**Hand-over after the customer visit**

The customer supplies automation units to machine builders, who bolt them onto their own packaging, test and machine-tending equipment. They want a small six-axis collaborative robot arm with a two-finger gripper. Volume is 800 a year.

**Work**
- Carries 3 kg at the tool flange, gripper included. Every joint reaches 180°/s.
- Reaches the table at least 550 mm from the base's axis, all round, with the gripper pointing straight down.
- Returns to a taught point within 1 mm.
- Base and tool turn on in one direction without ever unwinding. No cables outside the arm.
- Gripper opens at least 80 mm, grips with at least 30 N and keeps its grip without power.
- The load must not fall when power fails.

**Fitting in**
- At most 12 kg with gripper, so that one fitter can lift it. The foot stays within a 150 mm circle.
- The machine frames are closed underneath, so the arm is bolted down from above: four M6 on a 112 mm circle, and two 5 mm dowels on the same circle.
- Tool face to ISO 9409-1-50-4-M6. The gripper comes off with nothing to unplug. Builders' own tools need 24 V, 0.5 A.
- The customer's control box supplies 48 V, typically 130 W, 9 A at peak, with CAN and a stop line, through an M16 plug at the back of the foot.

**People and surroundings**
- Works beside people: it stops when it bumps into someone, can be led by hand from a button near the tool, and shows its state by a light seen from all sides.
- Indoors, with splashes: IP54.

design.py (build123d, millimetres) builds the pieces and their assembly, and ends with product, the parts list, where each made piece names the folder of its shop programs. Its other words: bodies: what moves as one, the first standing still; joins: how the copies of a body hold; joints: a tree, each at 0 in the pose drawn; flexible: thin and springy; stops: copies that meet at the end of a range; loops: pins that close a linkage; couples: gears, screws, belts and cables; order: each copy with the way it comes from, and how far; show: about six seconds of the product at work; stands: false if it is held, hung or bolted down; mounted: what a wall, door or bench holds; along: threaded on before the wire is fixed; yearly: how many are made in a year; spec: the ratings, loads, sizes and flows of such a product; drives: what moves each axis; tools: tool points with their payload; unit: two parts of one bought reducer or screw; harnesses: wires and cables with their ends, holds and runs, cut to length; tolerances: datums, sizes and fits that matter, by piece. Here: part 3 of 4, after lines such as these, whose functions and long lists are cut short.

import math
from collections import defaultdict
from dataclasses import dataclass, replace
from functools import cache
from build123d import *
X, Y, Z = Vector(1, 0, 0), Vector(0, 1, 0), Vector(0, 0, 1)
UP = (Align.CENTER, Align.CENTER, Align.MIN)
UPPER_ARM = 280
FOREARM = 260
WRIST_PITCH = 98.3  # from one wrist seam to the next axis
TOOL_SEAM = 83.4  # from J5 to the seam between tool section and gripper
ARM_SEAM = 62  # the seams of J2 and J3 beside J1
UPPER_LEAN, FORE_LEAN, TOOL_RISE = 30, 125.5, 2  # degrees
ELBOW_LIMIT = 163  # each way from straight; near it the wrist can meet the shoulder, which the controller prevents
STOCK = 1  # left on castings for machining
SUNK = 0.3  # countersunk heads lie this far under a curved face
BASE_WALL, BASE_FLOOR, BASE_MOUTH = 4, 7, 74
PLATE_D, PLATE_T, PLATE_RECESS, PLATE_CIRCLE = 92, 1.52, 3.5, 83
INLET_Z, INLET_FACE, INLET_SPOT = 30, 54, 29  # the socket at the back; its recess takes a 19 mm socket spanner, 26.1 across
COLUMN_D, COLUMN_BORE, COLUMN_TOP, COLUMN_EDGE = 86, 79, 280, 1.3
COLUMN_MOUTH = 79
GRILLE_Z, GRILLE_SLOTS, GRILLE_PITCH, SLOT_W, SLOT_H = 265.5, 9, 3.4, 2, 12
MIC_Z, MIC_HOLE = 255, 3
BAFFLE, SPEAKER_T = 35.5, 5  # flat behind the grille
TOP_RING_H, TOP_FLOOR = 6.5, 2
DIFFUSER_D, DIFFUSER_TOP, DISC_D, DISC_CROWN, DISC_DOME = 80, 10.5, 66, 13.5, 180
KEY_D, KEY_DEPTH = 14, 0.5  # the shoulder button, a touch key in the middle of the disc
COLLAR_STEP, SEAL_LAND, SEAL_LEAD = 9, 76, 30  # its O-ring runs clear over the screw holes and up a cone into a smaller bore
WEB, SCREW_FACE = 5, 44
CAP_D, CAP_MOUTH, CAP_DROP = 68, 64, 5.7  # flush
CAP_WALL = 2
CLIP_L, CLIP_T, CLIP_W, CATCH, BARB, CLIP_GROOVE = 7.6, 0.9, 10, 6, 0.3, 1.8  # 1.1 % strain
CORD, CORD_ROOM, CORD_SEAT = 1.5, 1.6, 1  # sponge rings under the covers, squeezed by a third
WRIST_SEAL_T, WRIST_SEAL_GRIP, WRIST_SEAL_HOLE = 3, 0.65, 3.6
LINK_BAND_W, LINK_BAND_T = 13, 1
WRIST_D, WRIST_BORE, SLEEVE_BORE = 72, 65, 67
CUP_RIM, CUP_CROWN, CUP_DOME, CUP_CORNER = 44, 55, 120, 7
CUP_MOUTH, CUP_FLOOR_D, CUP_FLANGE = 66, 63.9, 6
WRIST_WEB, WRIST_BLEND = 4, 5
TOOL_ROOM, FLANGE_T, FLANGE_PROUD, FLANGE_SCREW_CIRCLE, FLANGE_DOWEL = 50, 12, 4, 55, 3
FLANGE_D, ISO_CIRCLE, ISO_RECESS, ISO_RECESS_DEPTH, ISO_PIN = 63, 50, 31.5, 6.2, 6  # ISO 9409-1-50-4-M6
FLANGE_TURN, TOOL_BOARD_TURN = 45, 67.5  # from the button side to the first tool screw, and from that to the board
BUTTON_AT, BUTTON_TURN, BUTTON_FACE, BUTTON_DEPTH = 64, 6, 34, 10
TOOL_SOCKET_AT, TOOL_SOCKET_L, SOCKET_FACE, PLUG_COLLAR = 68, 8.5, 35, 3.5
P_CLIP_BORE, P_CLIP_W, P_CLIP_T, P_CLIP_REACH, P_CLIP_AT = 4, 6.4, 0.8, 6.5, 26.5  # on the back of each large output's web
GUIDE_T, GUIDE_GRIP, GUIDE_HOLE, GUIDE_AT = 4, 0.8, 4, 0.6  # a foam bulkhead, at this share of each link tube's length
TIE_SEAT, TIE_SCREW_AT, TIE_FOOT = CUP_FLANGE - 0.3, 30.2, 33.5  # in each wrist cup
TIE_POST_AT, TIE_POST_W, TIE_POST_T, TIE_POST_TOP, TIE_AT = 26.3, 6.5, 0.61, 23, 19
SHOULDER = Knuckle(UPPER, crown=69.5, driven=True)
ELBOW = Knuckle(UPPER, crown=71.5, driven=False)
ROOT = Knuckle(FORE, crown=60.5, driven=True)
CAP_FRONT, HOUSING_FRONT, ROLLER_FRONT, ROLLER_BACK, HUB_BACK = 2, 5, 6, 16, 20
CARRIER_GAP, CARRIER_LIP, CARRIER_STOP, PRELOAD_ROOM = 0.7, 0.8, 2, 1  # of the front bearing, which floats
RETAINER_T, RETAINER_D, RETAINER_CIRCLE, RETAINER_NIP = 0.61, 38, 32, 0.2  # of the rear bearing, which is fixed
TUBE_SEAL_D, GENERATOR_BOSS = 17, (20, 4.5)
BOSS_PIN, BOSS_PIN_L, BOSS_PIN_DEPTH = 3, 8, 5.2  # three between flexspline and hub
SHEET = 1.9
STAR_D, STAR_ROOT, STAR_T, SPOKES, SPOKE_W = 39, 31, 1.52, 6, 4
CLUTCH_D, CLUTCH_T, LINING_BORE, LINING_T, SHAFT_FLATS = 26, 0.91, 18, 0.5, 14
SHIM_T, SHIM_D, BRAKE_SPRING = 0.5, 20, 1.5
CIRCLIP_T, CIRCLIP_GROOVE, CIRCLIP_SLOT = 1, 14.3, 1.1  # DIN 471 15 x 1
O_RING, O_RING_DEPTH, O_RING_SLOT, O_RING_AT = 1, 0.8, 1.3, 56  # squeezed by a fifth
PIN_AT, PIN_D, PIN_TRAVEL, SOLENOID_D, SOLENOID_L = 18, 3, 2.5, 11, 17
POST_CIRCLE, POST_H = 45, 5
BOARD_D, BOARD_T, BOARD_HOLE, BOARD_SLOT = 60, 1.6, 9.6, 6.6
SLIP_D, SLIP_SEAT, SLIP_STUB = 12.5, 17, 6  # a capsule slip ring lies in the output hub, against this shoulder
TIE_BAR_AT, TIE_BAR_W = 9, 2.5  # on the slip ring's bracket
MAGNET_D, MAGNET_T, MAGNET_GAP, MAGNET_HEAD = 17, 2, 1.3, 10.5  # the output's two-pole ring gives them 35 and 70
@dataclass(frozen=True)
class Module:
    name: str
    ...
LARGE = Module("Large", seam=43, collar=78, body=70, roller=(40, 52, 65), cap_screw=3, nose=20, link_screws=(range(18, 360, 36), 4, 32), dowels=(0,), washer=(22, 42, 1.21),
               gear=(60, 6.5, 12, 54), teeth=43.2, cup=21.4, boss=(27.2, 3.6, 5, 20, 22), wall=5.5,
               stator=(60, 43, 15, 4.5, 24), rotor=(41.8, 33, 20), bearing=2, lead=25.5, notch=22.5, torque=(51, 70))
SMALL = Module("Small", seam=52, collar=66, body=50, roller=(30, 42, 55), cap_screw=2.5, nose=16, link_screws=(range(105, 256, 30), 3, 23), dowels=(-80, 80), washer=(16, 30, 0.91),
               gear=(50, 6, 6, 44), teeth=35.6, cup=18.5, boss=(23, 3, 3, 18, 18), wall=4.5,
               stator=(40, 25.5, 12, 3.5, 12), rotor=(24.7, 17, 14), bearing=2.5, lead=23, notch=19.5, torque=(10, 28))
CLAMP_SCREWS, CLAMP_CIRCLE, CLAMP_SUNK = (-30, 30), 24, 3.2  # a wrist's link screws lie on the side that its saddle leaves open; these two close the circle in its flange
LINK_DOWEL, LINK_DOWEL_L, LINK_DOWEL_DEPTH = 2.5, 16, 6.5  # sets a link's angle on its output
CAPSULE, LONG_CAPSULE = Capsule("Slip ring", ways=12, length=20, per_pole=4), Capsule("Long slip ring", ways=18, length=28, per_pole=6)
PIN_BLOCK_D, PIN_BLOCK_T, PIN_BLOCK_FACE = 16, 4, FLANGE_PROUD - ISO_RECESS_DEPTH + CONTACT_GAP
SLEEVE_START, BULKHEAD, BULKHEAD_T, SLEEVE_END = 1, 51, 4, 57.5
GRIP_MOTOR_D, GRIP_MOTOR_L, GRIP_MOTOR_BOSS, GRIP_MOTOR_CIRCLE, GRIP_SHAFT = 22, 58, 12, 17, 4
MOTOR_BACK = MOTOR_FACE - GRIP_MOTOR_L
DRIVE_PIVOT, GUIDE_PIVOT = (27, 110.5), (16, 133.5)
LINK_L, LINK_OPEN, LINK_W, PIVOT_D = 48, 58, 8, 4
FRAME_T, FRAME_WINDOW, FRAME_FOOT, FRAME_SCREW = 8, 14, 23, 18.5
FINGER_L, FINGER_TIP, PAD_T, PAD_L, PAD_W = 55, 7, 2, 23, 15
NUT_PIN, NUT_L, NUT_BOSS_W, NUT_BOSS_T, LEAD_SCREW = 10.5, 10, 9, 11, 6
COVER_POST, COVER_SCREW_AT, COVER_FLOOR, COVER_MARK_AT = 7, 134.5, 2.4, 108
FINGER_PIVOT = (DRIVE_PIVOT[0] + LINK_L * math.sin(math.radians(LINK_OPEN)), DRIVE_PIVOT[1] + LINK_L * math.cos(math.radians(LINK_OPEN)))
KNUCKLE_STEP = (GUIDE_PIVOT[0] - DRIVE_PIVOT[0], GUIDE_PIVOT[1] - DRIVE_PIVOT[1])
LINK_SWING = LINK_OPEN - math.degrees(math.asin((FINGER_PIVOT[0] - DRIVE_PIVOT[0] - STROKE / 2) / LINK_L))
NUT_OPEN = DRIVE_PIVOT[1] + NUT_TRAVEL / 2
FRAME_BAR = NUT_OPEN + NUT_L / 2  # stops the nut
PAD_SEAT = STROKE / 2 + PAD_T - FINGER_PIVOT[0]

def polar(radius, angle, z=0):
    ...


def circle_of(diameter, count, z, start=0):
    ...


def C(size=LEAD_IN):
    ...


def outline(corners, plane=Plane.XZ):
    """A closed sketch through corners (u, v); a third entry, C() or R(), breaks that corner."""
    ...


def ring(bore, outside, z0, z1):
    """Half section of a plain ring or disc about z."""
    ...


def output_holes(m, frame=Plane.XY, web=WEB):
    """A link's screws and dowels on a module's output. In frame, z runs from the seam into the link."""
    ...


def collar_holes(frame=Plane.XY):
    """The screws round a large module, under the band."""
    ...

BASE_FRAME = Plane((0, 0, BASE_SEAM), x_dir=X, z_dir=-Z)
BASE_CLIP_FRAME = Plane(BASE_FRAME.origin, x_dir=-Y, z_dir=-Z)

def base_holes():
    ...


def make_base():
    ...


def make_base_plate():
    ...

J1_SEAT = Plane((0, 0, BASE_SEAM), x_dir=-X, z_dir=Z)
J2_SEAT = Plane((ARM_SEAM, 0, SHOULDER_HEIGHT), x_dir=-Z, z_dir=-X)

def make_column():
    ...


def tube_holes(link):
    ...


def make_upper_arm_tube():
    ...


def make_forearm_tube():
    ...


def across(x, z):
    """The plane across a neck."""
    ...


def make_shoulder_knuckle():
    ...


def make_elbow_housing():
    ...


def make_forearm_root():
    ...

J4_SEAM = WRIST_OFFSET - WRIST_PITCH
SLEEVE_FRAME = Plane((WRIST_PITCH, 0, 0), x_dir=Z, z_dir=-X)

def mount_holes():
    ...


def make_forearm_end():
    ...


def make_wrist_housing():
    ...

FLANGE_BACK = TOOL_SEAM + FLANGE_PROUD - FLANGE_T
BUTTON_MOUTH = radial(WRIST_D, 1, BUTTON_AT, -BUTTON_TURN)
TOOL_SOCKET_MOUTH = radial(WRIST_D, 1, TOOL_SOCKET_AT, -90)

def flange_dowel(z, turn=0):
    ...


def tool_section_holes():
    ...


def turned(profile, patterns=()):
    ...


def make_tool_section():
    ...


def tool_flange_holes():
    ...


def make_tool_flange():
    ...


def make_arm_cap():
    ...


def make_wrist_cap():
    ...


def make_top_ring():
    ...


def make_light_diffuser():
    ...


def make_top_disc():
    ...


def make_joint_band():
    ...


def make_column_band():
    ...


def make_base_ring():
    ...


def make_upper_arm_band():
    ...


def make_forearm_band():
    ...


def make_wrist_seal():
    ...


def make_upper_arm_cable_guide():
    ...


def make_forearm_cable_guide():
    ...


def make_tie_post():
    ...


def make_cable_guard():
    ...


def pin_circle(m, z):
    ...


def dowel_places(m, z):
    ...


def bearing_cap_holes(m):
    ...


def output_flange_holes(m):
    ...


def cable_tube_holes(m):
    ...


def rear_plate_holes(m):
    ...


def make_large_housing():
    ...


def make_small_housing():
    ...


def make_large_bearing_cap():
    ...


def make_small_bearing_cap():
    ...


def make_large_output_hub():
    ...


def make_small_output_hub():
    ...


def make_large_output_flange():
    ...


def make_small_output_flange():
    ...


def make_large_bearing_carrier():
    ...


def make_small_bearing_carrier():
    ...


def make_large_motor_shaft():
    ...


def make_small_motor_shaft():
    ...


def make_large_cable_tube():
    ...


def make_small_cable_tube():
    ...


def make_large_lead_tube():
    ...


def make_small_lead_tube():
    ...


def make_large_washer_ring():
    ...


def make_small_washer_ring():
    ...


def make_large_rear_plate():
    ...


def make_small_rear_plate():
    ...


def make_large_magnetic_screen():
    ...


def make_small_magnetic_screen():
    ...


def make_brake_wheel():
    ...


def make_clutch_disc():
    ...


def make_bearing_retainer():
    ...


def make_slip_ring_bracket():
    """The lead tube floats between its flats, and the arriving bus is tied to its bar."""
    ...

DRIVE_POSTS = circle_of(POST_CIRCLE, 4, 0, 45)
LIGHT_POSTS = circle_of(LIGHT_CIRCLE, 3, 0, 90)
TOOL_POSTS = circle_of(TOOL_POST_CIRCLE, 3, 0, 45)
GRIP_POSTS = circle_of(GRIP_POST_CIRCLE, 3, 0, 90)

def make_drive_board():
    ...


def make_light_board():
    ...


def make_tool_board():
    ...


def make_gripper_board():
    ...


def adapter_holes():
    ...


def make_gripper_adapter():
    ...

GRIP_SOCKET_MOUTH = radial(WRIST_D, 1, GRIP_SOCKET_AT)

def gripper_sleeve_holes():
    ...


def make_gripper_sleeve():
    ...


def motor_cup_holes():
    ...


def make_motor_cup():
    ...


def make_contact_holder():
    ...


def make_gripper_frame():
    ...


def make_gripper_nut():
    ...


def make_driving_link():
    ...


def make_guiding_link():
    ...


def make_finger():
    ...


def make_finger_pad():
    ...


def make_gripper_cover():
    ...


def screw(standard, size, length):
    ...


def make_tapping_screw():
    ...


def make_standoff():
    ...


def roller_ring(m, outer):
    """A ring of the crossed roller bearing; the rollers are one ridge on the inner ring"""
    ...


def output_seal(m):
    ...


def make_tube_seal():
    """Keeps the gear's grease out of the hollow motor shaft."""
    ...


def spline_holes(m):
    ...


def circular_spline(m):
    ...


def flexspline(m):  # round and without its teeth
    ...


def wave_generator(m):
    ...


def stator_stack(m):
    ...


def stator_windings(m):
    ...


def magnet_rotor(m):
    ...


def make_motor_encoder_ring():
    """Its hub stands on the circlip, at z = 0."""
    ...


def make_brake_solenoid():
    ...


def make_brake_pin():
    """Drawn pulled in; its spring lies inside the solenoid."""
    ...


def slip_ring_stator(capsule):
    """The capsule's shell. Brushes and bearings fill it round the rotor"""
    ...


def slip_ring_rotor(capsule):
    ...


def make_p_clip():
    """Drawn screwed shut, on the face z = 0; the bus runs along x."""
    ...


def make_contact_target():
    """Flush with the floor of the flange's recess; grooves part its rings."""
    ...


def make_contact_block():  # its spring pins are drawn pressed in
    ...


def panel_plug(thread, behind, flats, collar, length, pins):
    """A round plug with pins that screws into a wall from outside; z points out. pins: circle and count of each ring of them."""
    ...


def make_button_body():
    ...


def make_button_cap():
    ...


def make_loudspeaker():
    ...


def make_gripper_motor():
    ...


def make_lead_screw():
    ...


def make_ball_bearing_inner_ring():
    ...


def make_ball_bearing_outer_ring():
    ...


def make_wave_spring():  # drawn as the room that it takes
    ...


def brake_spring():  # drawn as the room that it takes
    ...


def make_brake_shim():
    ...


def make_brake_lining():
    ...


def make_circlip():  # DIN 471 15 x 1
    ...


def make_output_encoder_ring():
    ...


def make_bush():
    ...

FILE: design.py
def make_touch_pad():
    """Stands between the light board's electrode and the disc; drawn a little into the disc."""
    return turned(ring(0, KEY_D - 2, TOP_FLOOR + BOARD_T, DISC_CROWN - CAP_WALL + 0.2))


def make_microphone():
    return turned(ring(0, 6, 0, 2.7))


def make_arm_socket():
    return panel_plug(thread=16, behind=10, flats=19, collar=4.5, length=11, pins=[(0, 1), (4.6, 6), (9, 12)])


def make_tool_socket():  # M8 x 1 coupling of IEC 61076-2-104: the cable's plug screws into it
    with BuildPart() as socket:
        revolve(outline([(0, -TOOL_SOCKET_L), (5, -TOOL_SOCKET_L), (5, 0), (5.75, 0), (5.75, PLUG_COLLAR, C(0.4)), (4, PLUG_COLLAR, C(0.3)),
                         (4, PLUG_COLLAR - 7), (2.7, PLUG_COLLAR - 7), (2.7, PLUG_COLLAR - 0.5), (0, PLUG_COLLAR - 0.5)]), Axis.Z)
        with Locations(*circle_of(12.5, 2, 0.6)):  # spanner flats
            Box(2, 12, PLUG_COLLAR, align=UP, mode=Mode.SUBTRACT)
        with Locations((0, 0, -2), *circle_of(3.4, 7, -2)):
            Cylinder(0.35, 5, align=UP, mode=Mode.SUBTRACT)
    return socket.part


def make_gripper_socket():  # M8 x 1 coupling of IEC 61076-2-104
    return panel_plug(thread=8, behind=5, flats=10, collar=PLUG_COLLAR, length=13, pins=[(3.6, 4)])


# ================================================================ frames of the pose
def leaning(angle):
    """Upright, tipped toward the front."""
    return Vector(0, -math.sin(math.radians(angle)), math.cos(math.radians(angle)))


UPPER_WAY, FORE_WAY, WRIST_AXIS, TOOL_AXIS = leaning(UPPER_LEAN), leaning(FORE_LEAN), leaning(-TOOL_RISE), leaning(90 - TOOL_RISE)
J3_SEAT = Plane(J2_SEAT.origin + UPPER_WAY * UPPER_ARM, x_dir=-UPPER_WAY, z_dir=X)
J4_SEAT = Plane(J3_SEAT.origin + FORE_WAY * FOREARM + X * (J4_SEAM - ARM_SEAM), x_dir=-FORE_WAY, z_dir=-X)
J5_SEAT = Plane(J4_SEAT.origin + X * WRIST_PITCH, x_dir=-X, z_dir=WRIST_AXIS)
J6_SEAT = Plane(J5_SEAT.origin - WRIST_AXIS * WRIST_PITCH, x_dir=WRIST_AXIS, z_dir=-TOOL_AXIS)
SHOULDER_FRAME = Plane(J2_SEAT.origin, x_dir=UPPER_WAY, z_dir=X)
ROOT_FRAME = Plane(J3_SEAT.origin, x_dir=FORE_WAY, z_dir=-X)
TOOL_FRAME = Plane(J6_SEAT.origin, x_dir=X, z_dir=TOOL_AXIS)
FLANGE_FRAME = Plane(TOOL_FRAME.location * Location((0, 0, FLANGE_BACK), FLANGE_TURN))
GRIP_FRAME = TOOL_FRAME.offset(TOOL_SEAM)
PALM = Plane(GRIP_FRAME.origin, x_dir=-X, z_dir=WRIST_AXIS)
HANDS = {"left": PALM, "right": Plane(PALM.origin, x_dir=X, z_dir=-WRIST_AXIS)}
TOP = Pos(0, 0, COLUMN_TOP)
ELBOW_BEND = FORE_LEAN - UPPER_LEAN


@dataclass
class Joint:
    name: str
    m: Module
    seat: Plane  # on the seam; z runs into the link that holds the module
    link: Plane  # on the seam; z runs into the link on its output
    holder: str
    output: str
    axis: Vector
    limits: tuple = ()  # from the pose as drawn; endless without

    @property
    def capsule(self):
        """J1 and J2 pass the current of the large drives behind them."""
        return LONG_CAPSULE if self.holder == "column" else CAPSULE

    @property
    def case(self):
        return self.seat.offset(-self.m.seam)

    @property
    def flange(self):
        return Plane(self.case.origin, x_dir=self.link.x_dir, z_dir=self.seat.z_dir)


JOINTS = J1, J2, J3, J4, J5, J6 = [
    Joint("J1", LARGE, J1_SEAT, BASE_FRAME, "column", "base", Z),
    Joint("J2", LARGE, J2_SEAT, SHOULDER_FRAME, "column", "upper arm", X, (-360 - UPPER_LEAN, 360 - UPPER_LEAN)),
    Joint("J3", LARGE, J3_SEAT, ROOT_FRAME, "upper arm", "forearm", X, (-ELBOW_LIMIT - ELBOW_BEND, ELBOW_LIMIT - ELBOW_BEND)),
    Joint("J4", SMALL, J4_SEAT, Plane(J5_SEAT.location * SLEEVE_FRAME.location), "forearm", "wrist 1", X),
    Joint("J5", SMALL, J5_SEAT, Plane(J6_SEAT.location * SLEEVE_FRAME.location), "wrist 1", "wrist 2", -WRIST_AXIS),
    Joint("J6", SMALL, J6_SEAT, TOOL_FRAME, "wrist 2", "tool", TOOL_AXIS)]

# ================================================================ where the copies stand, and the order of assembly
PLACES = defaultdict(list)
BODIES = defaultdict(list, base=[])
FITTED = {}  # (joint, piece): its copy
JOINS = []


def put(piece, body, *places):
    """Stands copies of a piece on a body and gives their names."""
    names = [f"{piece}-{len(PLACES[piece]) + k + 1}" for k in range(len(places))]
    PLACES[piece] += places
    BODIES[body] += names
    return names


def step(names, way=None, travel=0):
    return {"put": names, "from": list(way), "travel": travel} if travel else {"put": names}


def group(name, steps, way, travel):
    return [{"group": name, "steps": steps}, step(["@" + name], way, travel)]


def join(names, others, how):
    JOINS.extend([name, others[0], how] for name in names)
    return names


def fasten(piece, body, place, holes, below=0, travel=20):
    """Screws in a pattern of holes: one step for each way that they come from."""
    seats = [place * seat for seat in holes.seats(below)]
    ways = defaultdict(list)
    for name, seat in zip(put(piece, body, *seats), seats):
        ways[tuple(round(v, 6) for v in Plane(seat).z_dir)].append(name)
    return [step(names, way, travel) for way, names in ways.items()]


def from_behind(holes):
    return replace(holes, mouths=[(at + way * holes.depth, -way) for at, way in holes.mouths])


def stretch_on(piece, body, place):
    return {"put": put(piece, body, place), "in_place": "opened"}


def fit(j, piece, body, z=0, at=(0, 0), over=False):
    """Stands one copy in a joint's module. A name in lower case is that of the module's size."""
    place = (j.flange if body == j.output else j.case).location * Location(Vector(at) + Z * z, (180 * over, 0, 0))
    FITTED[j.name, piece], = names = put(piece if piece[0].isupper() else f"{j.m.name} {piece}", body, place)
    return names


def gear_steps(j):
    """The two splines are meshed first, in sight through the housing's open back."""
    m, case, flange, back, front = j.m, j.case.location, j.flange.location, j.seat.z_dir, -j.seat.z_dir
    hub, clamp_ring, cap = fit(j, "output hub", j.output), fit(j, "output flange", j.output), fit(j, "bearing cap", j.holder)
    pins = put(f"Dowel {BOSS_PIN}x{BOSS_PIN_L}", j.output, *[flange * Pos(at) for at in pin_circle(m, HUB_BACK - BOSS_PIN_DEPTH)])
    dowels = put(f"Dowel {LINK_DOWEL}x{LINK_DOWEL_L}", j.output, *[flange * Pos(at) for at in dowel_places(m, ROLLER_FRONT + LINK_DOWEL_DEPTH - LINK_DOWEL_L)])
    clamps = fasten("Screw M3x8", j.output, flange, output_flange_holes(m)[1], CLAMP_SUNK) if j in (J4, J5) else []  # those of J6 pass through the tool section
    return [
        step(fit(j, "housing", j.holder)),
        step(fit(j, "circular spline", j.holder), front, 45),
        *fasten("Screw M3x12", j.holder, case, spline_holes(m)[0], travel=55),
        *group(j.name + " output", [
            step(hub),
            step(join(pins, hub, "press"), back, 10),
            step(fit(j, "roller bearing inner ring", j.output) + fit(j, "roller bearing outer ring", j.holder), front, 22),
            step(clamp_ring, front, 12),
            step(join(join(dowels, clamp_ring, "press"), hub, "press"), front, 18),
            *clamps,
            step(fit(j, "flexspline", j.output), back, 10),
            step(fit(j, "cable tube", j.output), back, 35),
            *fasten("Screw M5x14" if m is LARGE else "Screw M3x12", j.output, flange, from_behind(cable_tube_holes(m)[0]))], front, 95),
        *group(j.name + " bearing cap", [step(cap), step(join(fit(j, "lip seal", j.holder), cap, "press"), front, 8)], front, 12),
        *fasten(f"Button screw M{m.cap_screw}x8", j.holder, case, bearing_cap_holes(m)[0])]


def motor_steps(j):
    """The wave generator is turned into the meshed gear on its shaft. The rear bearing slides on with its plate, and holds the thrust both ways."""
    m, back, front, rotor = j.m, j.seat.z_dir, -j.seat.z_dir, j.name + " rotor"
    body, shaft, generator = [FITTED[j.name, "housing"]], fit(j, "motor shaft", rotor), fit(j, "wave generator", rotor)
    bearing = lambda z, how: fit(j, "Ball bearing outer ring", j.holder, z) + join(fit(j, "Ball bearing inner ring", rotor, z), shaft, how)
    return [
        *group(j.name + " shaft", [
            step(shaft),
            step(join(fit(j, "magnet rotor", rotor), shaft, "glue"), back, 40),
            step(bearing(m.front_bearing_z, "press"), front, 18),
            step(fit(j, "Wave spring", j.holder, m.front_bearing_z - PRELOAD_ROOM), front, 12),
            step(join(fit(j, "bearing carrier", j.holder), body, "glue"), front, 18),
            step(join(generator, shaft, "press"), front, 12),
            step(join(fit(j, "Tube seal", rotor, m.spline_z - GENERATOR_BOSS[1], over=True), generator, "press"), front, 8)], back, 65),
        step(join(fit(j, "stator", j.holder), body, "glue") + fit(j, "stator windings", j.holder), back, 45),
        *group(j.name + " rear plate", [
            step(fit(j, "rear plate", j.holder)),
            step(bearing(m.rear_bearing_z, "glue"), back, 15)], back, 25),
        stretch_on("Circlip", rotor, j.case.location * Pos(0, 0, m.retainer_z)),  # opened, it is wider than the retainer's bore
        step(fit(j, "Bearing retainer", j.holder, m.retainer_z), back, 15),
        *fasten("Button screw M2.5x4", j.holder, j.case.location, rear_plate_holes(m)[2], -RETAINER_NIP - RETAINER_T)]


def brake_steps(j):
    """Slip clutch, brake and encoder rings."""
    m, case, back, rotor, star = j.m, j.case.location, j.seat.z_dir, j.name + " rotor", j.name + " brake wheel"
    wheel, behind = fit(j, "Brake wheel", star, m.star_z), m.star_z + STAR_T
    linings = [step(join(fit(j, "Brake lining", star, z), wheel, "glue"), way, 5) for z, way in ((m.star_z - LINING_T, -back), (behind, back))]
    return [
        step(fit(j, "Clutch disc", rotor, m.retainer_z + CIRCLIP_T), back, 15),
        *group(star, [step(wheel), *linings], back, 15),
        step(fit(j, "Clutch disc", rotor, behind + LINING_T), back, 10),
        step(fit(j, "brake spring", rotor, behind + LINING_T + CLUTCH_T), back, 10),
        step(fit(j, "Brake shim", rotor, m.circlip_z - SHIM_T), back, 10),
        stretch_on("Circlip", rotor, case * Pos(0, 0, m.circlip_z)),
        step(fit(j, "magnetic screen", j.holder, m.screen_z), back, 10),
        *fasten("Button screw M2.5x14" if m is LARGE else "Button screw M2.5x16", j.holder, case, rear_plate_holes(m)[0], -SHEET),
        step(join(fit(j, "Motor encoder ring", rotor, m.circlip_z + CIRCLIP_T), [FITTED[j.name, "motor shaft"]], "glue"), back, 10),
        step(fit(j, "Brake solenoid", j.holder, m.screen_z, (0, PIN_AT)) + fit(j, "Brake pin", j.name + " brake pin", m.screen_z, (0, PIN_AT)), back, 10),
        step(join(fit(j, "Output encoder ring", j.output, m.board_z - MAGNET_GAP - MAGNET_T), [FITTED[j.name, "cable tube"]], "glue"), back, 15)]


def module_steps(j):
    return [*gear_steps(j), *motor_steps(j), *brake_steps(j)]


def drive_steps(j):
    """The slip ring goes in from the front, bedded in sealant, which shuts the hub. Drive board and bracket go over its lead tube at the back."""
    back, top = j.seat.z_dir, j.case.location * Pos(0, 0, j.m.board_z + BOARD_T)
    on = lambda piece, z, posts=((0, 0),): put(piece, j.holder, *[top * Pos(Vector(post) + Z * z) for post in posts])
    stator, rotor = join(fit(j, j.capsule.name + " stator", j.output), [FITTED[j.name, "output hub"]], "glue"), fit(j, j.capsule.name + " rotor", j.holder)
    return [*group(j.name + " slip ring", [step(stator + rotor), step(join(fit(j, "lead tube", j.holder), rotor, "glue"), back, 10)], -back, 110),
            step(on("Standoff", -BOARD_T - POST_H, DRIVE_POSTS), back, 25), step(fit(j, "Drive board", j.holder, j.m.board_z), back, 15),
            step(on("Screw M2.5x5", 0, DRIVE_POSTS[2:]) + on("Standoff", 0, DRIVE_POSTS[:2]), back, 25),
            step(fit(j, "Slip ring bracket", j.holder, j.m.board_z + BOARD_T + POST_H), back, 8), step(on("Screw M2.5x5", POST_H + PLATE_T, DRIVE_POSTS[:2]), back, 25)]


def large_module(j, way):
    seal = stretch_on(f"O-ring {SEAL_LAND - 2 * O_RING}x{O_RING}", j.holder, j.case.location * Pos(0, 0, O_RING_AT))
    return group(j.name + " module", [*module_steps(j), *drive_steps(j), seal], way, 70)


def small_module(j):
    return [*group(j.name + " module", module_steps(j), -j.seat.z_dir, 85), *fasten("Screw M3x12", j.holder, j.seat.location, mount_holes(), travel=55), *drive_steps(j)]


def web_of(j):
    return WEB if j.m is LARGE else WRIST_WEB


def washer_ring(j):
    return put(j.m.name + " washer ring", j.output, j.link.offset(j.m.seam + web_of(j)).location)


def link_screws(j):
    piece, travel = ("Screw M4x20", 100) if j.m is LARGE else ("Screw M3x16", 45)  # a wrist's come in through the saddle
    return fasten(piece, j.output, j.link.location, from_behind(output_holes(j.m, web=web_of(j))[0]), -j.m.washer[2], travel)


def p_clip_steps(j, frame, face):
    """The clip on the back of a web, at that height in frame."""
    seat = frame.location * Pos(P_CLIP_AT, 0, face)
    FITTED[j.name, "P-clip"], = clip = put("P-clip", j.output, seat)
    return [step(clip, frame.z_dir, 60), step(put("Screw M2.5x5", j.output, seat * Pos(0, P_CLIP_REACH, 2 * P_CLIP_T)), frame.z_dir, 60)]


def large_output_steps(j, clip_frame, face=LARGE.seam + WEB + STOCK):
    return [step(washer_ring(j), j.link.z_dir, 60), *link_screws(j), *p_clip_steps(j, clip_frame, face)]


def collar_screws(j):
    return fasten("Sunk screw M3x8", j.holder, j.seat.location, collar_holes(), SUNK)


def arm_link(name, k, root, j, end, next_joint):
    """A tube bonded and screwed between its two castings, on the output of joint j."""
    body, way, place = j.output, j.link.x_dir, j.link.location * across(k.link.start, k.neck).location
    tube = put(name + " tube", body, place)
    inner, outer = (join(put(piece, body, frame.location), tube, "glue") for piece, frame in ((root, j.link), (end, next_joint.seat)))
    FITTED[j.name, "cable guide"], = guide = join(put(name + " cable guide", body, place * Pos(0, 0, GUIDE_AT * k.link.length)), tube, "glue")
    steps = [step(inner), step(tube, way, 25), step(guide, way, k.link.length / 2), step(outer, way, 25), *fasten("Sunk screw M3x8", body, place, tube_holes(k.link)[0], SUNK)]
    clip_face = min(LARGE.seam + WEB + STOCK, k.cap_seat - CATCH - CLIP_GROOVE)  # in the forearm's root, the floor of the trench
    return [*group(body, steps, j.link.z_dir, 60), *large_output_steps(j, j.link, clip_face),
            *[stretch_on(name + " band", body, place * Pos(0, 0, z)) for z in (0, k.link.length - LINK_BAND_W)]]


def tie_post_steps(piece, j):
    """It is lowered into the empty cup of joint j."""
    FITTED[j.name, "tie post"], = post = put(piece, j.holder, j.seat.location)
    bolt = put("Screw M2.5x5", j.holder, j.seat.location * Pos(TIE_SCREW_AT, 0, TIE_SEAT + TIE_POST_T))
    return [{"put": names, "path": [list(j.seat.z_dir * 10.5), list(j.seat.x_dir * -inward), list(j.seat.z_dir * 45)]} for names, inward in ((post, 12), (bolt, 0.8))]


def wrist_link(j, next_joint):
    """The foam seal keeps the washer ring in its place until the screws are in."""
    seat = next_joint.seat
    casting = put("Wrist housing", j.output, seat.location)
    washer = {"put": washer_ring(j), "path": [list(seat.x_dir * -3), list(seat.z_dir * -15.5), list(seat.x_dir * -85)]}
    seal = {"put": join(put("Wrist seal", j.output, seat.offset(TIE_SEAT - WRIST_SEAL_T).location), casting, "glue"), "path": [list(seat.z_dir * -9), list(seat.x_dir * -85)]}
    return [*group(j.output, [step(casting), washer, seal], j.link.z_dir, 60), *link_screws(j), *tie_post_steps("Cable guard", next_joint)]


def board_steps(piece, place, posts):
    """A board on three standoffs; place is the face that they stand on."""
    way = Plane(place).z_dir
    return [step(put("Standoff", "tool", *[place * Pos(post) for post in posts]), way, 60), step(put(piece, "tool", place * Pos(0, 0, POST_H)), way, 50),
            step(put("Screw M2.5x5", "tool", *[place * Pos(post + Z * (POST_H + BOARD_T)) for post in posts]), way, 60)]


def in_wall(frame, mouths, face):
    """Where a socket or button stands on its spot face."""
    (at, way), = mouths
    return Plane(frame.location * Plane(at + way * (WRIST_D / 2 - face), x_dir=Z, z_dir=-way).location)


INLET = Plane((0, INLET_FACE, INLET_Z), x_dir=X, z_dir=Y)
BUTTON = in_wall(TOOL_FRAME, BUTTON_MOUTH, BUTTON_FACE)
TOOL_SOCKET = in_wall(TOOL_FRAME, TOOL_SOCKET_MOUTH, SOCKET_FACE)
GRIP_SOCKET = in_wall(GRIP_FRAME, GRIP_SOCKET_MOUTH, SOCKET_FACE)
TOOL_BOARD_SEAT = FLANGE_FRAME.location * Plane((0, 0, 0), x_dir=polar(1, TOOL_BOARD_TURN), z_dir=-Z).location
GRIP_BOARD_SEAT = GRIP_FRAME.location * Plane((0, 0, BULKHEAD), x_dir=-X, z_dir=-Z).location


def finger_steps(hand, frame):
    palm, up = HANDS[hand].location, HANDS[hand].z_dir
    way = lambda angle: HANDS[hand].from_local_coords(polar(1, angle)) - PALM.origin
    driver, tip = hand + " driving link", hand + " finger"
    driving = put("Driving link", driver, palm * Location(DRIVE_PIVOT, 90 - LINK_OPEN))
    finger = put("Finger", tip, palm * Pos(FINGER_PIVOT))
    pad = put("Finger pad", tip, palm * Pos(FINGER_PIVOT) * Plane((PAD_SEAT, FINGER_L - PAD_L / 2 - 0.5, 0), x_dir=Z, z_dir=-X).location)

    def pin(at, length, body, tight_in):
        return step(join(put(f"Dowel 4x{length}", body, palm * Pos(*at, -length / 2)), tight_in, "press"), up, length + 2)

    return [step(driving, way(-LINK_SWING / 2), 30), pin(DRIVE_PIVOT, 14, "tool", frame),
            step(put("Guiding link", hand + " guiding link", palm * Location(GUIDE_PIVOT, 90 - LINK_OPEN)), way(90 - LINK_OPEN), 15), pin(GUIDE_PIVOT, 26, "tool", frame),
            step(finger, way(90 - LINK_OPEN), 20), pin(FINGER_PIVOT, 20, driver, driving), pin(map(sum, zip(FINGER_PIVOT, KNUCKLE_STEP)), 26, tip, finger),
            step(join(pad, finger, "glue"), way(180), 5)]  # with silicone adhesive


def gripper_steps():
    grip, palm = GRIP_FRAME.location, PALM.location
    frame, nut = put("Gripper frame", "tool", palm), put("Gripper nut", "gripper nut", palm * Pos(0, NUT_OPEN))
    motor = put("Gripper motor", "tool", grip)
    holder = join(put("Contact holder", "tool", grip), motor, "glue")
    drive = [step(put("Motor cup", "tool", grip)), step(motor + put("Lead screw", "lead screw", grip), -TOOL_AXIS, 85),
             *fasten("Screw M2.5x6", "tool", grip, motor_cup_holes()[0])]
    steps = [
        step(frame),
        step(join(put("Bush", "tool", palm * Plane((0, FRAME_BAR, 0), z_dir=Y).location), frame, "press"), -TOOL_AXIS, 8),
        *group("nut", [step(nut), step(join(put("Dowel 3x14", "gripper nut", *[palm * Pos(x, NUT_OPEN, -7) for x in (NUT_PIN, -NUT_PIN)]), nut, "press"), WRIST_AXIS, 14)], -TOOL_AXIS, 75),
        *finger_steps("left", frame), *finger_steps("right", frame),
        *group("gripper drive", drive, -TOOL_AXIS, 75),
        step(put("Gripper sleeve", "tool", grip), -TOOL_AXIS, 55),
        *fasten("Button screw M4x16", "tool", grip, from_behind(gripper_sleeve_holes()[0]), travel=70),
        *board_steps("Gripper board", GRIP_BOARD_SEAT, GRIP_POSTS),
        step(put("Gripper socket", "tool", GRIP_SOCKET.location), GRIP_SOCKET.z_dir, 12),
        *group("contacts", [step(holder), step(join(put("Contact block", "tool", grip * Pos(0, 0, PIN_BLOCK_FACE)), holder, "glue"), -TOOL_AXIS, 8)], -TOOL_AXIS, 15)]
    for side in HANDS.values():
        steps += [{"put": put("Gripper cover", "tool", side.location), "path": [list(TOOL_AXIS * 2.6), list(side.z_dir * 40)]},
                  step(put("Screw M2.5x6", "tool", side.location * Pos(0, COVER_SCREW_AT, FRAME_T / 2 + COVER_FLOOR)), side.z_dir, 20)]
    return steps


def tool_steps():
    flange, adapter_at = FLANGE_FRAME.location, FLANGE_FRAME.location * Pos(0, 0, FLANGE_T)
    section, adapter = put("Tool section", "tool", TOOL_FRAME.location), put("Gripper adapter", "tool", adapter_at)
    plate = put("Tool flange", "tool", flange)
    target = step(join(put("Contact target", "tool", flange), plate, "glue"), TOOL_AXIS, 15)  # potted in
    return [
        step(section, TOOL_AXIS, 60), step(washer_ring(J6), TOOL_AXIS, 30), *link_screws(J6),
        *fasten("Screw M3x16", "tool", TOOL_FRAME.location, from_behind(tool_section_holes()[2]), -SMALL.washer[2], 45),
        step(join(put(f"Dowel {FLANGE_DOWEL}x8", "tool", TOOL_FRAME.location * Pos(flange_dowel(FLANGE_BACK - 4.5))), section, "press"), TOOL_AXIS, 15),
        step(put("Button body", "tool", BUTTON.location) + put("Button cap", "button", BUTTON.location), BUTTON.z_dir, 14),
        step(put("Tool socket", "tool", TOOL_SOCKET.location), TOOL_SOCKET.z_dir, 12),
        *group("flange", [step(plate), target, *board_steps("Tool board", TOOL_BOARD_SEAT, TOOL_POSTS)], TOOL_AXIS, 25),
        *fasten("Screw M3x10", "tool", flange, tool_flange_holes()[0], 7.5),
        *group("adapter", [step(adapter), step(join(put("Dowel 6x16", "tool", adapter_at * Pos(polar(ISO_CIRCLE / 2, 45, -6))), adapter, "press"), -TOOL_AXIS, 12)], TOOL_AXIS, 10),
        *fasten("Screw M6x12", "tool", adapter_at, adapter_holes()[0], 7),
        *group("gripper", gripper_steps(), TOOL_AXIS, 20),
        *fasten("Sunk screw M3x8", "tool", GRIP_FRAME.location, gripper_sleeve_holes()[2], SUNK)]


def sponge_ring(mouth, body, seat):
    return step(put(f"Sponge ring {mouth}x{CORD}", body, seat.offset(-CORD_SEAT / 2).location), seat.z_dir, 10)


def closing_steps():
    """Loudspeaker, light, caps and bands. The light is bonded shut, and is unclipped and changed as one."""
    column, ring_at, board_at = ["Column-1"], TOP, TOP * Pos(0, 0, TOP_FLOOR)
    baffle = lambda piece, z: {"put": join(put(piece, "column", Plane((0, -BAFFLE, z), x_dir=X, z_dir=Y).location), column, "glue"), "path": [[0, 3, 0], [0, 0, 30]]}
    top, diffuser = join(put("Top ring", "column", ring_at), column, "snap"), put("Light diffuser", "column", TOP)
    light = [step(top), step(board := put("Light board", "column", board_at), Z, 10), step(join(put("Touch pad", "column", TOP), board, "glue"), Z, 10),
             step(put("Tapping screw", "column", *[board_at * Pos(post + Z * BOARD_T) for post in LIGHT_POSTS]), Z, 8),
             step(join(diffuser, top, "glue"), Z, 10), step(join(put("Top disc", "column", TOP), diffuser, "glue"), Z, 5)]
    caps = [("Arm cap", "upper arm", SHOULDER_FRAME, SHOULDER.cap_seat, "Shoulder knuckle-1"), ("Arm cap", "upper arm", J3_SEAT, ELBOW.cap_seat, "Elbow housing-1"),
            ("Arm cap", "forearm", ROOT_FRAME, ROOT.cap_seat, "Forearm root-1"), ("Wrist cap", "forearm", J4_SEAT, CUP_RIM, "Forearm end-1"),
            ("Wrist cap", "wrist 1", J5_SEAT, CUP_RIM, "Wrist housing-1"), ("Wrist cap", "wrist 2", J6_SEAT, CUP_RIM, "Wrist housing-2")]
    return [baffle("Microphone", MIC_Z), baffle("Loudspeaker", GRILLE_Z), sponge_ring(COLUMN_MOUTH, "column", Plane(TOP)), *group("light", light, Z, 15),
            *[sponge_ring(CAP_MOUTH if piece == "Arm cap" else CUP_MOUTH, body, frame.offset(seat)) for piece, body, frame, seat, _ in caps],
            *[step(join(put(piece, body, frame.offset(seat).location), [shell], "snap"), frame.z_dir, 15) for piece, body, frame, seat, shell in caps],
            sponge_ring(BASE_MOUTH, "base", Plane(Z * PLATE_RECESS, z_dir=-Z)),
            step(put("Base plate", "base", Pos(0, 0, PLATE_RECESS - PLATE_T)), -Z, 10), *fasten("Button screw M3x8", "base", Pos(), base_holes()[4], -PLATE_T),
            stretch_on("Base ring", "base", BASE_FRAME.location), stretch_on("Column band", "column", J1_SEAT.location),
            *[stretch_on("Joint band", body, frame.location) for j in (J2, J3) for body, frame in ((j.holder, j.seat), (j.output, j.link))]]


# Machine screws go in with thread locker. Flange sealant goes under the bearing caps, the wrist modules, the tool flange, the sockets and the button.
ORDER = [
    step(put("Base", "base", Pos())), step(put("Arm socket", "base", INLET.location), Y, 15),
    *large_module(J1, Z), *large_output_steps(J1, BASE_CLIP_FRAME),
    step(put("Column", "column", Pos()), Z, 70), *collar_screws(J1),
    *large_module(J2, X), *collar_screws(J2),
    *arm_link("Upper arm", SHOULDER, "Shoulder knuckle", J2, "Elbow housing", J3),
    *large_module(J3, -X), *collar_screws(J3),
    *arm_link("Forearm", ROOT, "Forearm root", J3, "Forearm end", J4), *tie_post_steps("Tie post", J4),
    *small_module(J4), *wrist_link(J4, J5),
    *small_module(J5), *wrist_link(J5, J6),
    *small_module(J6), *tool_steps(), *closing_steps()]

# ================================================================ wiring
# +48V, 2.7 A (130 W), 9 A peak: from the control box through the arm socket, every drive board and every slip ring to the tool board.
#   The box holds the 9 A current limit, which trips if more than 5 A last 2 s, the 53 V braking shunt, and the contactor that its stop button opens.
# RUN, 48 V 0.2 A: through the stop button's second channel. It alone feeds the brake solenoids and wakes the gate drivers, whatever a controller or the bus does.
# +12V 0.6 A and +3V3: made on each drive board for its gate driver, controller and read heads; J2's board also feeds the light board, which makes +5V.
# +24V, 0.85 A, 1.1 A while the gripper squeezes: made on the tool board behind a fuse. Tool socket (0.6 A) and flange contacts (0.45 A) each have an electronic fuse
#   that the controller switches, so the contacts are dead without a gripper. The gripper's outside plug is an inlet behind a diode.
# Joint motor, 7.3 A peak (wrist 4 A), and its thermistor: three half bridges, plug J3.   Brake solenoid: low-side switch, J4.   Both encoders: read heads on the board.
# Gripper motor and its encoder: H-bridge and counter on the gripper board, J2.   Teach button: tool board, J4.   Shoulder button: touch sensor on the light board.
# Loudspeaker and microphone: light board, J2 and J3.   CAN joins drives, light and tool board; tool socket and gripper each have their own RS-485.
CAN_WIRES = [("CANH", "AWG28 yellow", 0.05), ("CANL", "AWG28 green", 0.05)]
BUS_SIGNALS = [*CAN_WIRES, ("RUN", "AWG28 orange", 0.2)]
PHASES = {"U": ("brown", 1), "V": ("black", 5), "W": ("grey", 11)}  # colour, first pin
THERMISTOR = {9: ("HEAT", "AWG28 white", 0.001), 10: ("GND", "AWG28 blue", 0.001)}
HARNESSES = []


def bus_wires(capsule, gauge="AWG28"):
    return [*[(net, f"{gauge} {colour}", round(amps / capsule.per_pole, 2)) for net, colour, amps in (("+48V", "red", 2.7), ("GND", "black", 2.9))
              for _ in range(capsule.per_pole)], *BUS_SIGNALS]


def bus_pins(capsule):
    """Where those wires lie in a drive board's bus plug, which has a pin for each wire of the long capsule."""
    pole = LONG_CAPSULE.per_pole
    return [first + k + 1 for first, count in ((0, capsule.per_pole), (pole, capsule.per_pole), (2 * pole, len(BUS_SIGNALS))) for k in range(count)]


def port_wires(supply, a="RS485A", b="RS485B"):
    return [(supply, "AWG28 red", 0.7), ("GND", "AWG28 black", 0.7), (a, "AWG28 white", 0.05), (b, "AWG28 blue", 0.05)]


def plug(board, ref, **more):
    return {"board": board, "ref": ref, **more}


def drive_plug(j, ref, **more):
    return plug(FITTED[j.name, "Drive board"], ref, **({"keyed": "not needed: J1 and J2 carry the same nets on the same pins"} if ref in ("J1", "J2") else {}), **more)


def leads(copy, frame, at, out, row, by="lead", pitch=1.1):
    return {"on": copy, "by": by, "at": through(frame, at)[0], "out": heading(frame, out), "row": heading(frame, row), "pitch": pitch}


def bunch(copy, frame, at, out, count):
    """Leads that leave a unit side by side, in three rows."""
    columns = math.ceil(count / 3)
    spots = [Vector(at) + Vector(k // 3 - (columns - 1) / 2, k % 3 - 1) * 1.1 for k in range(count)]
    return {**leads(copy, frame, at, out, X), "pins": {str(k + 1): spot for k, spot in enumerate(through(frame, *spots))}}


def round_bunch(copy, frame, z, out, count):
    """Leads that leave a unit on its axis, in two circles."""
    spots = [*circle_of(1.4, count // 3, z), *circle_of(3, count - count // 3, z)]
    return {**leads(copy, frame, Z * z, out, X), "pins": {str(k + 1): spot for k, spot in enumerate(through(frame, *spots))}}


def held(how, copy, at, along, **more):
    """A hold "by" a copy or by a "tie" on it, in that copy's own frame."""
    piece, _, number = copy.rpartition("-")
    frame = Plane(PLACES[piece][int(number) - 1])
    return {how: copy, "at": through(frame, at)[0], "along": heading(frame, along), **more}


def through(frame, *points):
    return [list(frame.from_local_coords(point)) for point in points]


def heading(frame, way):
    return list(frame.from_local_coords(way) - frame.origin)


def harness(name, after, start, run, end, wires, pins=None, **more):
    """PTFE wires from end to end, pin for pin. The run lists free lengths, points and holds in turn."""
    pins = pins or range(1, len(wires) + 1)
    holds = {f"hold{k + 1}": hold for k, hold in enumerate(item for item in run if isinstance(item, dict))}
    names = iter(holds)
    via = ["a", *[next(names) if isinstance(item, dict) else item for item in run], "b"]
    last = via.index(max(holds, default="b"))  # from the last hold the wires fan out flat to their plug
    runs = [{"via": via[:last + 1], **more}, *[via[last:]] * bool(holds)]
    HARNESSES.append({"name": name, "after": after, "ends": {"a": start, "b": end}, "holds": holds, "runs": runs,
                      "wires": [[net, f"a.{k + 1}", f"b.{pin}", kind + " PTFE", amps] for k, (pin, (net, kind, amps)) in enumerate(zip(pins, wires))]})


def output_leads(j):
    """They leave the back of the capsule, which turns with the output's link."""
    return round_bunch(FITTED[j.name, j.capsule.name + " stator"], j.flange, SLIP_SEAT - j.capsule.length, -Z, len(bus_wires(j.capsule)))


def in_p_clip(j):
    return held("by", FITTED[j.name, "P-clip"], (0, 0, P_CLIP_BORE / 2 + P_CLIP_T), X)


def in_guide(j):
    return held("by", FITTED[j.name, "cable guide"], (0, 0, GUIDE_T / 2), Z)


def on_post(j):
    return held("tie", FITTED[j.name, "tie post"], (TIE_POST_AT + TIE_POST_T + 1.9, 0, TIE_AT), Z, after=FITTED[j.name, "tie post"])


def on_bracket(j, way=-X, **more):
    return held("tie", FITTED[j.name, "Slip ring bracket"], (0, TIE_BAR_AT, PLATE_T + 2.1), way, **more)


def board_top(j):
    return j.case.offset(j.m.board_z + BOARD_T)


def wire_module(j):
    m, bracket, top = j.m, FITTED[j.name, "Slip ring bracket"], board_top(j)
    strands, amps = (3, 1.85) if m is LARGE else (2, 0.75)
    motor = {first + k: (phase, "AWG24 " + colour, amps) for phase, (colour, first) in PHASES.items() for k in range(strands)}
    pins, wires = zip(*sorted({**motor, **THERMISTOR}.items()))
    harness(j.name + " motor", bracket, bunch(FITTED[j.name, "stator windings"], j.case, (0, -m.lead, m.winding_z), Z, len(wires)),
            [45, *through(top, (0, -m.lead, 7), (0, -18, 12.5))], drive_plug(j, "J3", fitted_in_place=True), wires, pins)
    harness(j.name + " brake", bracket, leads(FITTED[j.name, "Brake solenoid"], j.case, (0, PIN_AT, m.screen_z + SOLENOID_L), Z, Y),
            [20, *through(top, (-5, 20.5, 12.5))], drive_plug(j, "J4"), [("RUN", "AWG28 orange", 0.032), ("BRAKE", "AWG28 blue", 0.032)])
    bus = bus_wires(j.capsule)
    harness(j.name + " slip ring", bracket, round_bunch(FITTED[j.name, j.capsule.name + " rotor"], j.case, SLIP_SEAT + SLIP_STUB, Z, len(bus)),
            [round(m.lead_tube_z - SLIP_SEAT - SLIP_STUB) + 28, *through(top, (0, 0, -20), (0, 0, 7), (9.5, 0, 13.5))], drive_plug(j, "J2", fitted_in_place=True), bus, bus_pins(j.capsule))


def wire_links():
    """Each slip ring's leads run in a braid through the link to the next drive, come up through the board's notch, and are tied before their plug."""
    over_screws = [(3, 0, 54), (9, 0, 55.7), (16, 0, 55)]
    over_board = lambda j: [*through(board_top(j), (29.3, 0, -1), (28, 4, 6), (22, 11.5, 11), (11, 10, 9.5)), on_bracket(j), 30, *through(board_top(j), (-12, 5, 13))]
    up_the_cup = lambda j: [on_post(j), 62, *over_board(j)]
    wrist = lambda j: [28, *through(j.seat, (39, 0, 4.5), (35, 0, 11)), *up_the_cup(j)]
    upper_arm = [34, *through(J2.link, (6, 0, 60), (15, 0, 57)), in_p_clip(J2), 136, in_guide(J2), 150, *through(J3.seat, (60, 0, 44), (38, 0, 45)), *over_board(J3)]
    forearm = [34, *through(J3.link, *over_screws), in_p_clip(J3), 99, *through(J3.link, (39, 0, 49), (45, 0, 44), (50, 0, 40), (62, 0, 38)), in_guide(J3),
               118, *through(J4.seat, (75, 0, 0), (48, 0, 10), (38, 0, 11.5)), *up_the_cup(J4)]
    for name, j, onward, run in (("Upper arm", J2, J3, upper_arm), ("Forearm", J3, J4, forearm), ("Wrist 1", J4, J5, wrist(J5)), ("Wrist 2", J5, J6, wrist(J6))):
        after = "@J3 module" if onward is J3 else FITTED[onward.name, "Slip ring bracket"]
        harness(name + " bus", after, output_leads(j), run, drive_plug(onward, "J1", fitted_in_place=True), bus_wires(j.capsule), bus_pins(j.capsule), cover="braid")


def wire_column():
    world, light, bus = Plane.XY, "Light board-1", bus_wires(LONG_CAPSULE, "AWG26")
    inline = lambda way, **more: {"on": "Base-1", "by": "Micro-Fit 2x8", "at": [41, 0, 14], "out": list(way), "row": list(X), "fitted_in_place": True, **more}
    harness("Arm socket", "Column-1", bunch("Arm socket-1", INLET, (0, 0, -10), -Z, len(bus)), [72, [4, 30, 29], [18, 24, 22], [33, 23, 16]], inline(Y, mates="Base bus.b"), bus)
    harness("Base bus", "Column-1", output_leads(J1), [38, [0, -7, 42.5], [0, -16, 47], in_p_clip(J1), 88, [0, -37, 46], [12, -33, 32], [31, -24, 17]],
            inline(-Y, mates="Arm socket.b"), bus_wires(LONG_CAPSULE), cover="braid")
    harness("Column bus", "Column-1", drive_plug(J1, "J1", after=FITTED["J1", "Slip ring bracket"]),
            [34, *through(board_top(J1), (-12, 5, 15)), on_bracket(J1, X, after=FITTED["J1", "Slip ring bracket"]), 82, [-16, -11, 173], [-20, -12, 188], [-5, -11, 201],
             on_bracket(J2), 34, *through(board_top(J2), (-12, 5, 15))], drive_plug(J2, "J1"), bus, cover="braid")
    harness("Light", "Column-1", drive_plug(J2, "J5"), [145, [-15, -22, 208], [-30, 0, 228], [-16, 26, 245], [-14, 6, 258]], plug(light, "J1"),
            [("+12V", "AWG28 red", 0.4), ("GND", "AWG28 black", 0.4), *CAN_WIRES], cover="twisted")
    harness("Loudspeaker", "Loudspeaker-1", leads("Loudspeaker-1", world, (10, SPEAKER_T - BAFFLE, GRILLE_Z), Y, X), [70, [18, -8, 260], [12, 6, 260]], plug(light, "J2"),
            [("SPEAKER+", "AWG28 red", 0.35), ("SPEAKER-", "AWG28 black", 0.35)], cover="twisted")
    harness("Microphone", "Loudspeaker-1", leads("Microphone-1", world, (0, 2.7 - BAFFLE, MIC_Z), Y, X), [75, [-2, -10, 252], [-4, 8, 258]], plug(light, "J3"),
            [("MIC", "AWG28 white", 0.001), ("GND", "AWG28 black", 0.001)], cover="twisted")


def wire_tool():
    """The loops let the tool board be plugged in before its flange is screwed on. The gripper has no tether: it lifts off the flange's contacts."""
    tool, gripper, top = "Tool board-1", "Gripper board-1", Plane(TOOL_BOARD_SEAT).offset(POST_H + BOARD_T)
    signals = [("IN1", "AWG28 yellow", 0.001), ("IN2", "AWG28 green", 0.001), ("OUT1", "AWG28 brown", 0.3), ("OUT2", "AWG28 grey", 0.3)]
    motor = [("MOTOR+", "AWG26 red", 0.43), ("MOTOR-", "AWG26 white", 0.43), ("+3V3", "AWG28 blue", 0.01), ("GND", "AWG28 black", 0.01),
             ("COUNT_A", "AWG28 yellow", 0.001), ("COUNT_B", "AWG28 green", 0.001)]
    harness("Tool bus", "Tool socket-1", output_leads(J6), [48, *through(top, (-3, -1, 7.5), (-9.5, 2, 5.5), (-8, 9, 4.5), (-1.5, 8, 3.5))], plug(tool, "J1", fitted_in_place=True),
            bus_wires(J6.capsule), cover="twisted")
    harness("Tool socket", "Tool socket-1", leads("Tool socket-1", TOOL_SOCKET, (-1.5, 0, -8.5), -Z, Y, pitch=0.85),
            [48, *through(TOOL_FRAME, (3, -23.5, 61), (13, -20, 58.5), (13, -12, 58))], plug(tool, "J3", fitted_in_place=True), port_wires("SOCKET_24V") + signals)
    harness("Teach button", "Tool socket-1", leads("Button body-1", BUTTON, (-3, 0, -BUTTON_DEPTH), -Z, Y), [44, *through(TOOL_FRAME, (20.5, 4, 63), (16, 15, 63), (13, 15, 58.5), (15, 7, 57.5))], plug(tool, "J4"),
            [("TEACH", "AWG28 white", 0.001), ("GND", "AWG28 black", 0.001)])
    harness("Flange contacts", tool, leads("Contact target-1", FLANGE_FRAME, (0, 0, 0), -Z, X, pitch=0.8), [38, *through(top, (0, 0, 2), (1, 5, 6.5), (2.5, 12, 8.5))],
            plug(tool, "J2", fitted_in_place=True), port_wires("FLANGE_24V", "FLANGE_A", "FLANGE_B"), cover="twisted")
    harness("Gripper", "@contacts", leads("Contact block-1", GRIP_FRAME, (0, 0, PIN_BLOCK_FACE + PIN_BLOCK_T), Z, X, pitch=0.8),
            [48, *through(GRIP_FRAME, (0, -5, 7), (0, -11, 7.5), (0, -15, 13), (0, -21, 24))], plug(gripper, "J1", fitted_in_place=True), port_wires("+24V"), cover="twisted")
    harness("Gripper motor", "Gripper socket-1", leads("Gripper motor-1", GRIP_FRAME, (-GRIP_MOTOR_D / 2, 0, MOTOR_BACK + 7), -X, Y), [30], plug(gripper, "J2"), motor)
    harness("Gripper socket", "Gripper socket-1", leads("Gripper socket-1", GRIP_SOCKET, (0, 0, -5), -Z, Y), [16], plug(gripper, "J3", fitted_in_place=True), port_wires("INLET"))


for joint in JOINTS:
    wire_module(joint)
wire_column()
wire_links()
wire_tool()


def copies(shape, piece):
    return [place * shape for place in PLACES[piece]]


if __name__ == "__main__":
    assembly = Compound(children=[
        *copies(make_base(), "Base"),  # Base
        *copies(make_arm_socket(), "Arm socket"),  # Arm socket
        *copies(make_large_housing(), "Large housing"),  # Large housing
        *copies(make_large_motor_shaft(), "Large motor shaft"),  # Large motor shaft
        *copies(make_large_rear_plate(), "Large rear plate"),  # Large rear plate
        *copies(make_large_output_hub(), "Large output hub"),  # Large output hub
        *copies(make_large_cable_tube(), "Large cable tube"),  # Large cable tube
        *copies(make_large_bearing_cap(), "Large bearing cap"),  # Large bearing cap
        *copies(make_large_output_flange(), "Large output flange"),  # Large output flange
        *copies(make_ball_bearing_outer_ring(), "Ball bearing outer ring"),  # Ball bearing outer ring
        *copies(make_ball_bearing_inner_ring(), "Ball bearing inner ring"),  # Ball bearing inner ring
        *copies(make_wave_spring(), "Wave spring"),  # Wave spring
        *copies(make_large_bearing_carrier(), "Large bearing carrier"),  # Large bearing carrier
        *copies(make_small_bearing_carrier(), "Small bearing carrier"),  # Small bearing carrier
        *copies(make_bearing_retainer(), "Bearing retainer"),  # Bearing retainer
        *copies(make_tube_seal(), "Tube seal"),  # Tube seal
        *copies(make_clutch_disc(), "Clutch disc"),  # Clutch disc
        *copies(make_brake_lining(), "Brake lining"),  # Brake lining
        *copies(make_brake_shim(), "Brake shim"),  # Brake shim
        *copies(make_brake_wheel(), "Brake wheel"),  # Brake wheel
        *copies(make_circlip(), "Circlip"),  # Circlip
        *copies(make_large_magnetic_screen(), "Large magnetic screen"),  # Large magnetic screen
        *copies(make_motor_encoder_ring(), "Motor encoder ring"),  # Motor encoder ring
        *copies(make_brake_solenoid(), "Brake solenoid"),  # Brake solenoid
        *copies(make_brake_pin(), "Brake pin"),  # Brake pin
        *copies(make_output_encoder_ring(), "Output encoder ring"),  # Output encoder ring
        *copies(make_standoff(), "Standoff"),  # Standoff
        *copies(make_drive_board(), "Drive board"),  # Drive board
        *copies(make_slip_ring_bracket(), "Slip ring bracket"),  # Slip ring bracket
        *copies(slip_ring_stator(CAPSULE), "Slip ring stator"),  # Slip ring stator
        *copies(slip_ring_rotor(CAPSULE), "Slip ring rotor"),  # Slip ring rotor
        *copies(slip_ring_stator(LONG_CAPSULE), "Long slip ring stator"),  # Long slip ring stator
        *copies(slip_ring_rotor(LONG_CAPSULE), "Long slip ring rotor"),  # Long slip ring rotor
        *copies(make_large_lead_tube(), "Large lead tube"),  # Large lead tube
        *copies(make_small_lead_tube(), "Small lead tube"),  # Small lead tube
        *copies(make_large_washer_ring(), "Large washer ring"),  # Large washer ring
        *copies(make_small_washer_ring(), "Small washer ring"),  # Small washer ring
        *copies(make_p_clip(), "P-clip"),  # P-clip
        *copies(make_upper_arm_cable_guide(), "Upper arm cable guide"),  # Upper arm cable guide
        *copies(make_forearm_cable_guide(), "Forearm cable guide"),  # Forearm cable guide
        *copies(make_tie_post(), "Tie post"),  # Tie post
        *copies(make_cable_guard(), "Cable guard"),  # Cable guard
        *copies(make_contact_target(), "Contact target"),  # Contact target
        *copies(make_contact_block(), "Contact block"),  # Contact block
        *copies(make_contact_holder(), "Contact holder"),  # Contact holder
        *copies(make_column(), "Column"),  # Column
        *copies(make_upper_arm_tube(), "Upper arm tube"),  # Upper arm tube
        *copies(make_shoulder_knuckle(), "Shoulder knuckle"),  # Shoulder knuckle
        *copies(make_elbow_housing(), "Elbow housing"),  # Elbow housing
        *copies(make_upper_arm_band(), "Upper arm band"),  # Upper arm band
        *copies(make_forearm_tube(), "Forearm tube"),  # Forearm tube
        *copies(make_forearm_root(), "Forearm root"),  # Forearm root
        *copies(make_forearm_end(), "Forearm end"),  # Forearm end
        *copies(make_forearm_band(), "Forearm band"),  # Forearm band
        *copies(make_small_housing(), "Small housing"),  # Small housing
        *copies(make_small_motor_shaft(), "Small motor shaft"),  # Small motor shaft
        *copies(make_small_rear_plate(), "Small rear plate"),  # Small rear plate
        *copies(make_small_output_hub(), "Small output hub"),  # Small output hub
        *copies(make_small_cable_tube(), "Small cable tube"),  # Small cable tube
        *copies(make_small_bearing_cap(), "Small bearing cap"),  # Small bearing cap
        *copies(make_small_output_flange(), "Small output flange"),  # Small output flange
        *copies(make_small_magnetic_screen(), "Small magnetic screen"),  # Small magnetic screen
        *copies(make_wrist_housing(), "Wrist housing"),  # Wrist housing
        *copies(make_wrist_seal(), "Wrist seal"),  # Wrist seal
        *copies(make_gripper_adapter(), "Gripper adapter"),  # Gripper adapter
        *copies(make_tool_section(), "Tool section"),  # Tool section
        *copies(make_button_body(), "Button body"),  # Button body
        *copies(make_button_cap(), "Button cap"),  # Button cap
        *copies(make_tool_socket(), "Tool socket"),  # Tool socket
        *copies(make_tool_flange(), "Tool flange"),  # Tool flange
        *copies(make_tool_board(), "Tool board"),  # Tool board
        *copies(make_gripper_frame(), "Gripper frame"),  # Gripper frame
        *copies(make_gripper_nut(), "Gripper nut"),  # Gripper nut
        *copies(make_motor_cup(), "Motor cup"),  # Motor cup
        *copies(make_gripper_motor(), "Gripper motor"),  # Gripper motor
        *copies(make_lead_screw(), "Lead screw"),  # Lead screw
        *copies(make_bush(), "Bush"),  # Bush
        *copies(make_driving_link(), "Driving link"),  # Driving link
        *copies(make_finger(), "Finger"),  # Finger
        *copies(make_finger_pad(), "Finger pad"),  # Finger pad
        *copies(make_guiding_link(), "Guiding link"),  # Guiding link
        *copies(make_gripper_sleeve(), "Gripper sleeve"),  # Gripper sleeve
        *copies(make_gripper_board(), "Gripper board"),  # Gripper board
        *copies(make_gripper_socket(), "Gripper socket"),  # Gripper socket
        *copies(make_gripper_cover(), "Gripper cover"),  # Gripper cover
        *copies(make_top_ring(), "Top ring"),  # Top ring
        *copies(make_light_diffuser(), "Light diffuser"),  # Light diffuser
        *copies(make_light_board(), "Light board"),  # Light board
        *copies(make_tapping_screw(), "Tapping screw"),  # Tapping screw
        *copies(make_top_disc(), "Top disc"),  # Top disc
        *copies(make_touch_pad(), "Touch pad"),  # Touch pad
        *copies(make_microphone(), "Microphone"),  # Microphone
        *copies(make_loudspeaker(), "Loudspeaker"),  # Loudspeaker
        *copies(make_arm_cap(), "Arm cap"),  # Arm cap
        *copies(make_wrist_cap(), "Wrist cap"),  # Wrist cap
        *copies(make_base_plate(), "Base plate"),  # Base plate
        *copies(make_base_ring(), "Base ring"),  # Base ring
        *copies(make_column_band(), "Column band"),  # Column band
        *copies(make_joint_band(), "Joint band"),  # Joint band
        *copies(circular_spline(LARGE), "Large circular spline"),  # Large circular spline
        *copies(stator_stack(LARGE), "Large stator"),  # Large stator
        *copies(stator_windings(LARGE), "Large stator windings"),  # Large stator windings
        *copies(magnet_rotor(LARGE), "Large magnet rotor"),  # Large magnet rotor
        *copies(wave_generator(LARGE), "Large wave generator"),  # Large wave generator
        *copies(brake_spring(), "Large brake spring"),  # Large brake spring
        *copies(roller_ring(LARGE, outer=False), "Large roller bearing inner ring"),  # Large roller bearing inner ring
        *copies(roller_ring(LARGE, outer=True), "Large roller bearing outer ring"),  # Large roller bearing outer ring
        *copies(flexspline(LARGE), "Large flexspline"),  # Large flexspline
        *copies(output_seal(LARGE), "Large lip seal"),  # Large lip seal
        *copies(circular_spline(SMALL), "Small circular spline"),  # Small circular spline
        *copies(stator_stack(SMALL), "Small stator"),  # Small stator
        *copies(stator_windings(SMALL), "Small stator windings"),  # Small stator windings
        *copies(magnet_rotor(SMALL), "Small magnet rotor"),  # Small magnet rotor
        *copies(wave_generator(SMALL), "Small wave generator"),  # Small wave generator
        *copies(brake_spring(), "Small brake spring"),  # Small brake spring
        *copies(roller_ring(SMALL, outer=False), "Small roller bearing inner ring"),  # Small roller bearing inner ring
        *copies(roller_ring(SMALL, outer=True), "Small roller bearing outer ring"),  # Small roller bearing outer ring
        *copies(flexspline(SMALL), "Small flexspline"),  # Small flexspline
        *copies(output_seal(SMALL), "Small lip seal"),  # Small lip seal
        *copies(screw("ISO4762", 3, 12), "Screw M3x12"),  # Screw M3x12
        *copies(screw("ISO7380", 2.5, 14), "Button screw M2.5x14"),  # Button screw M2.5x14
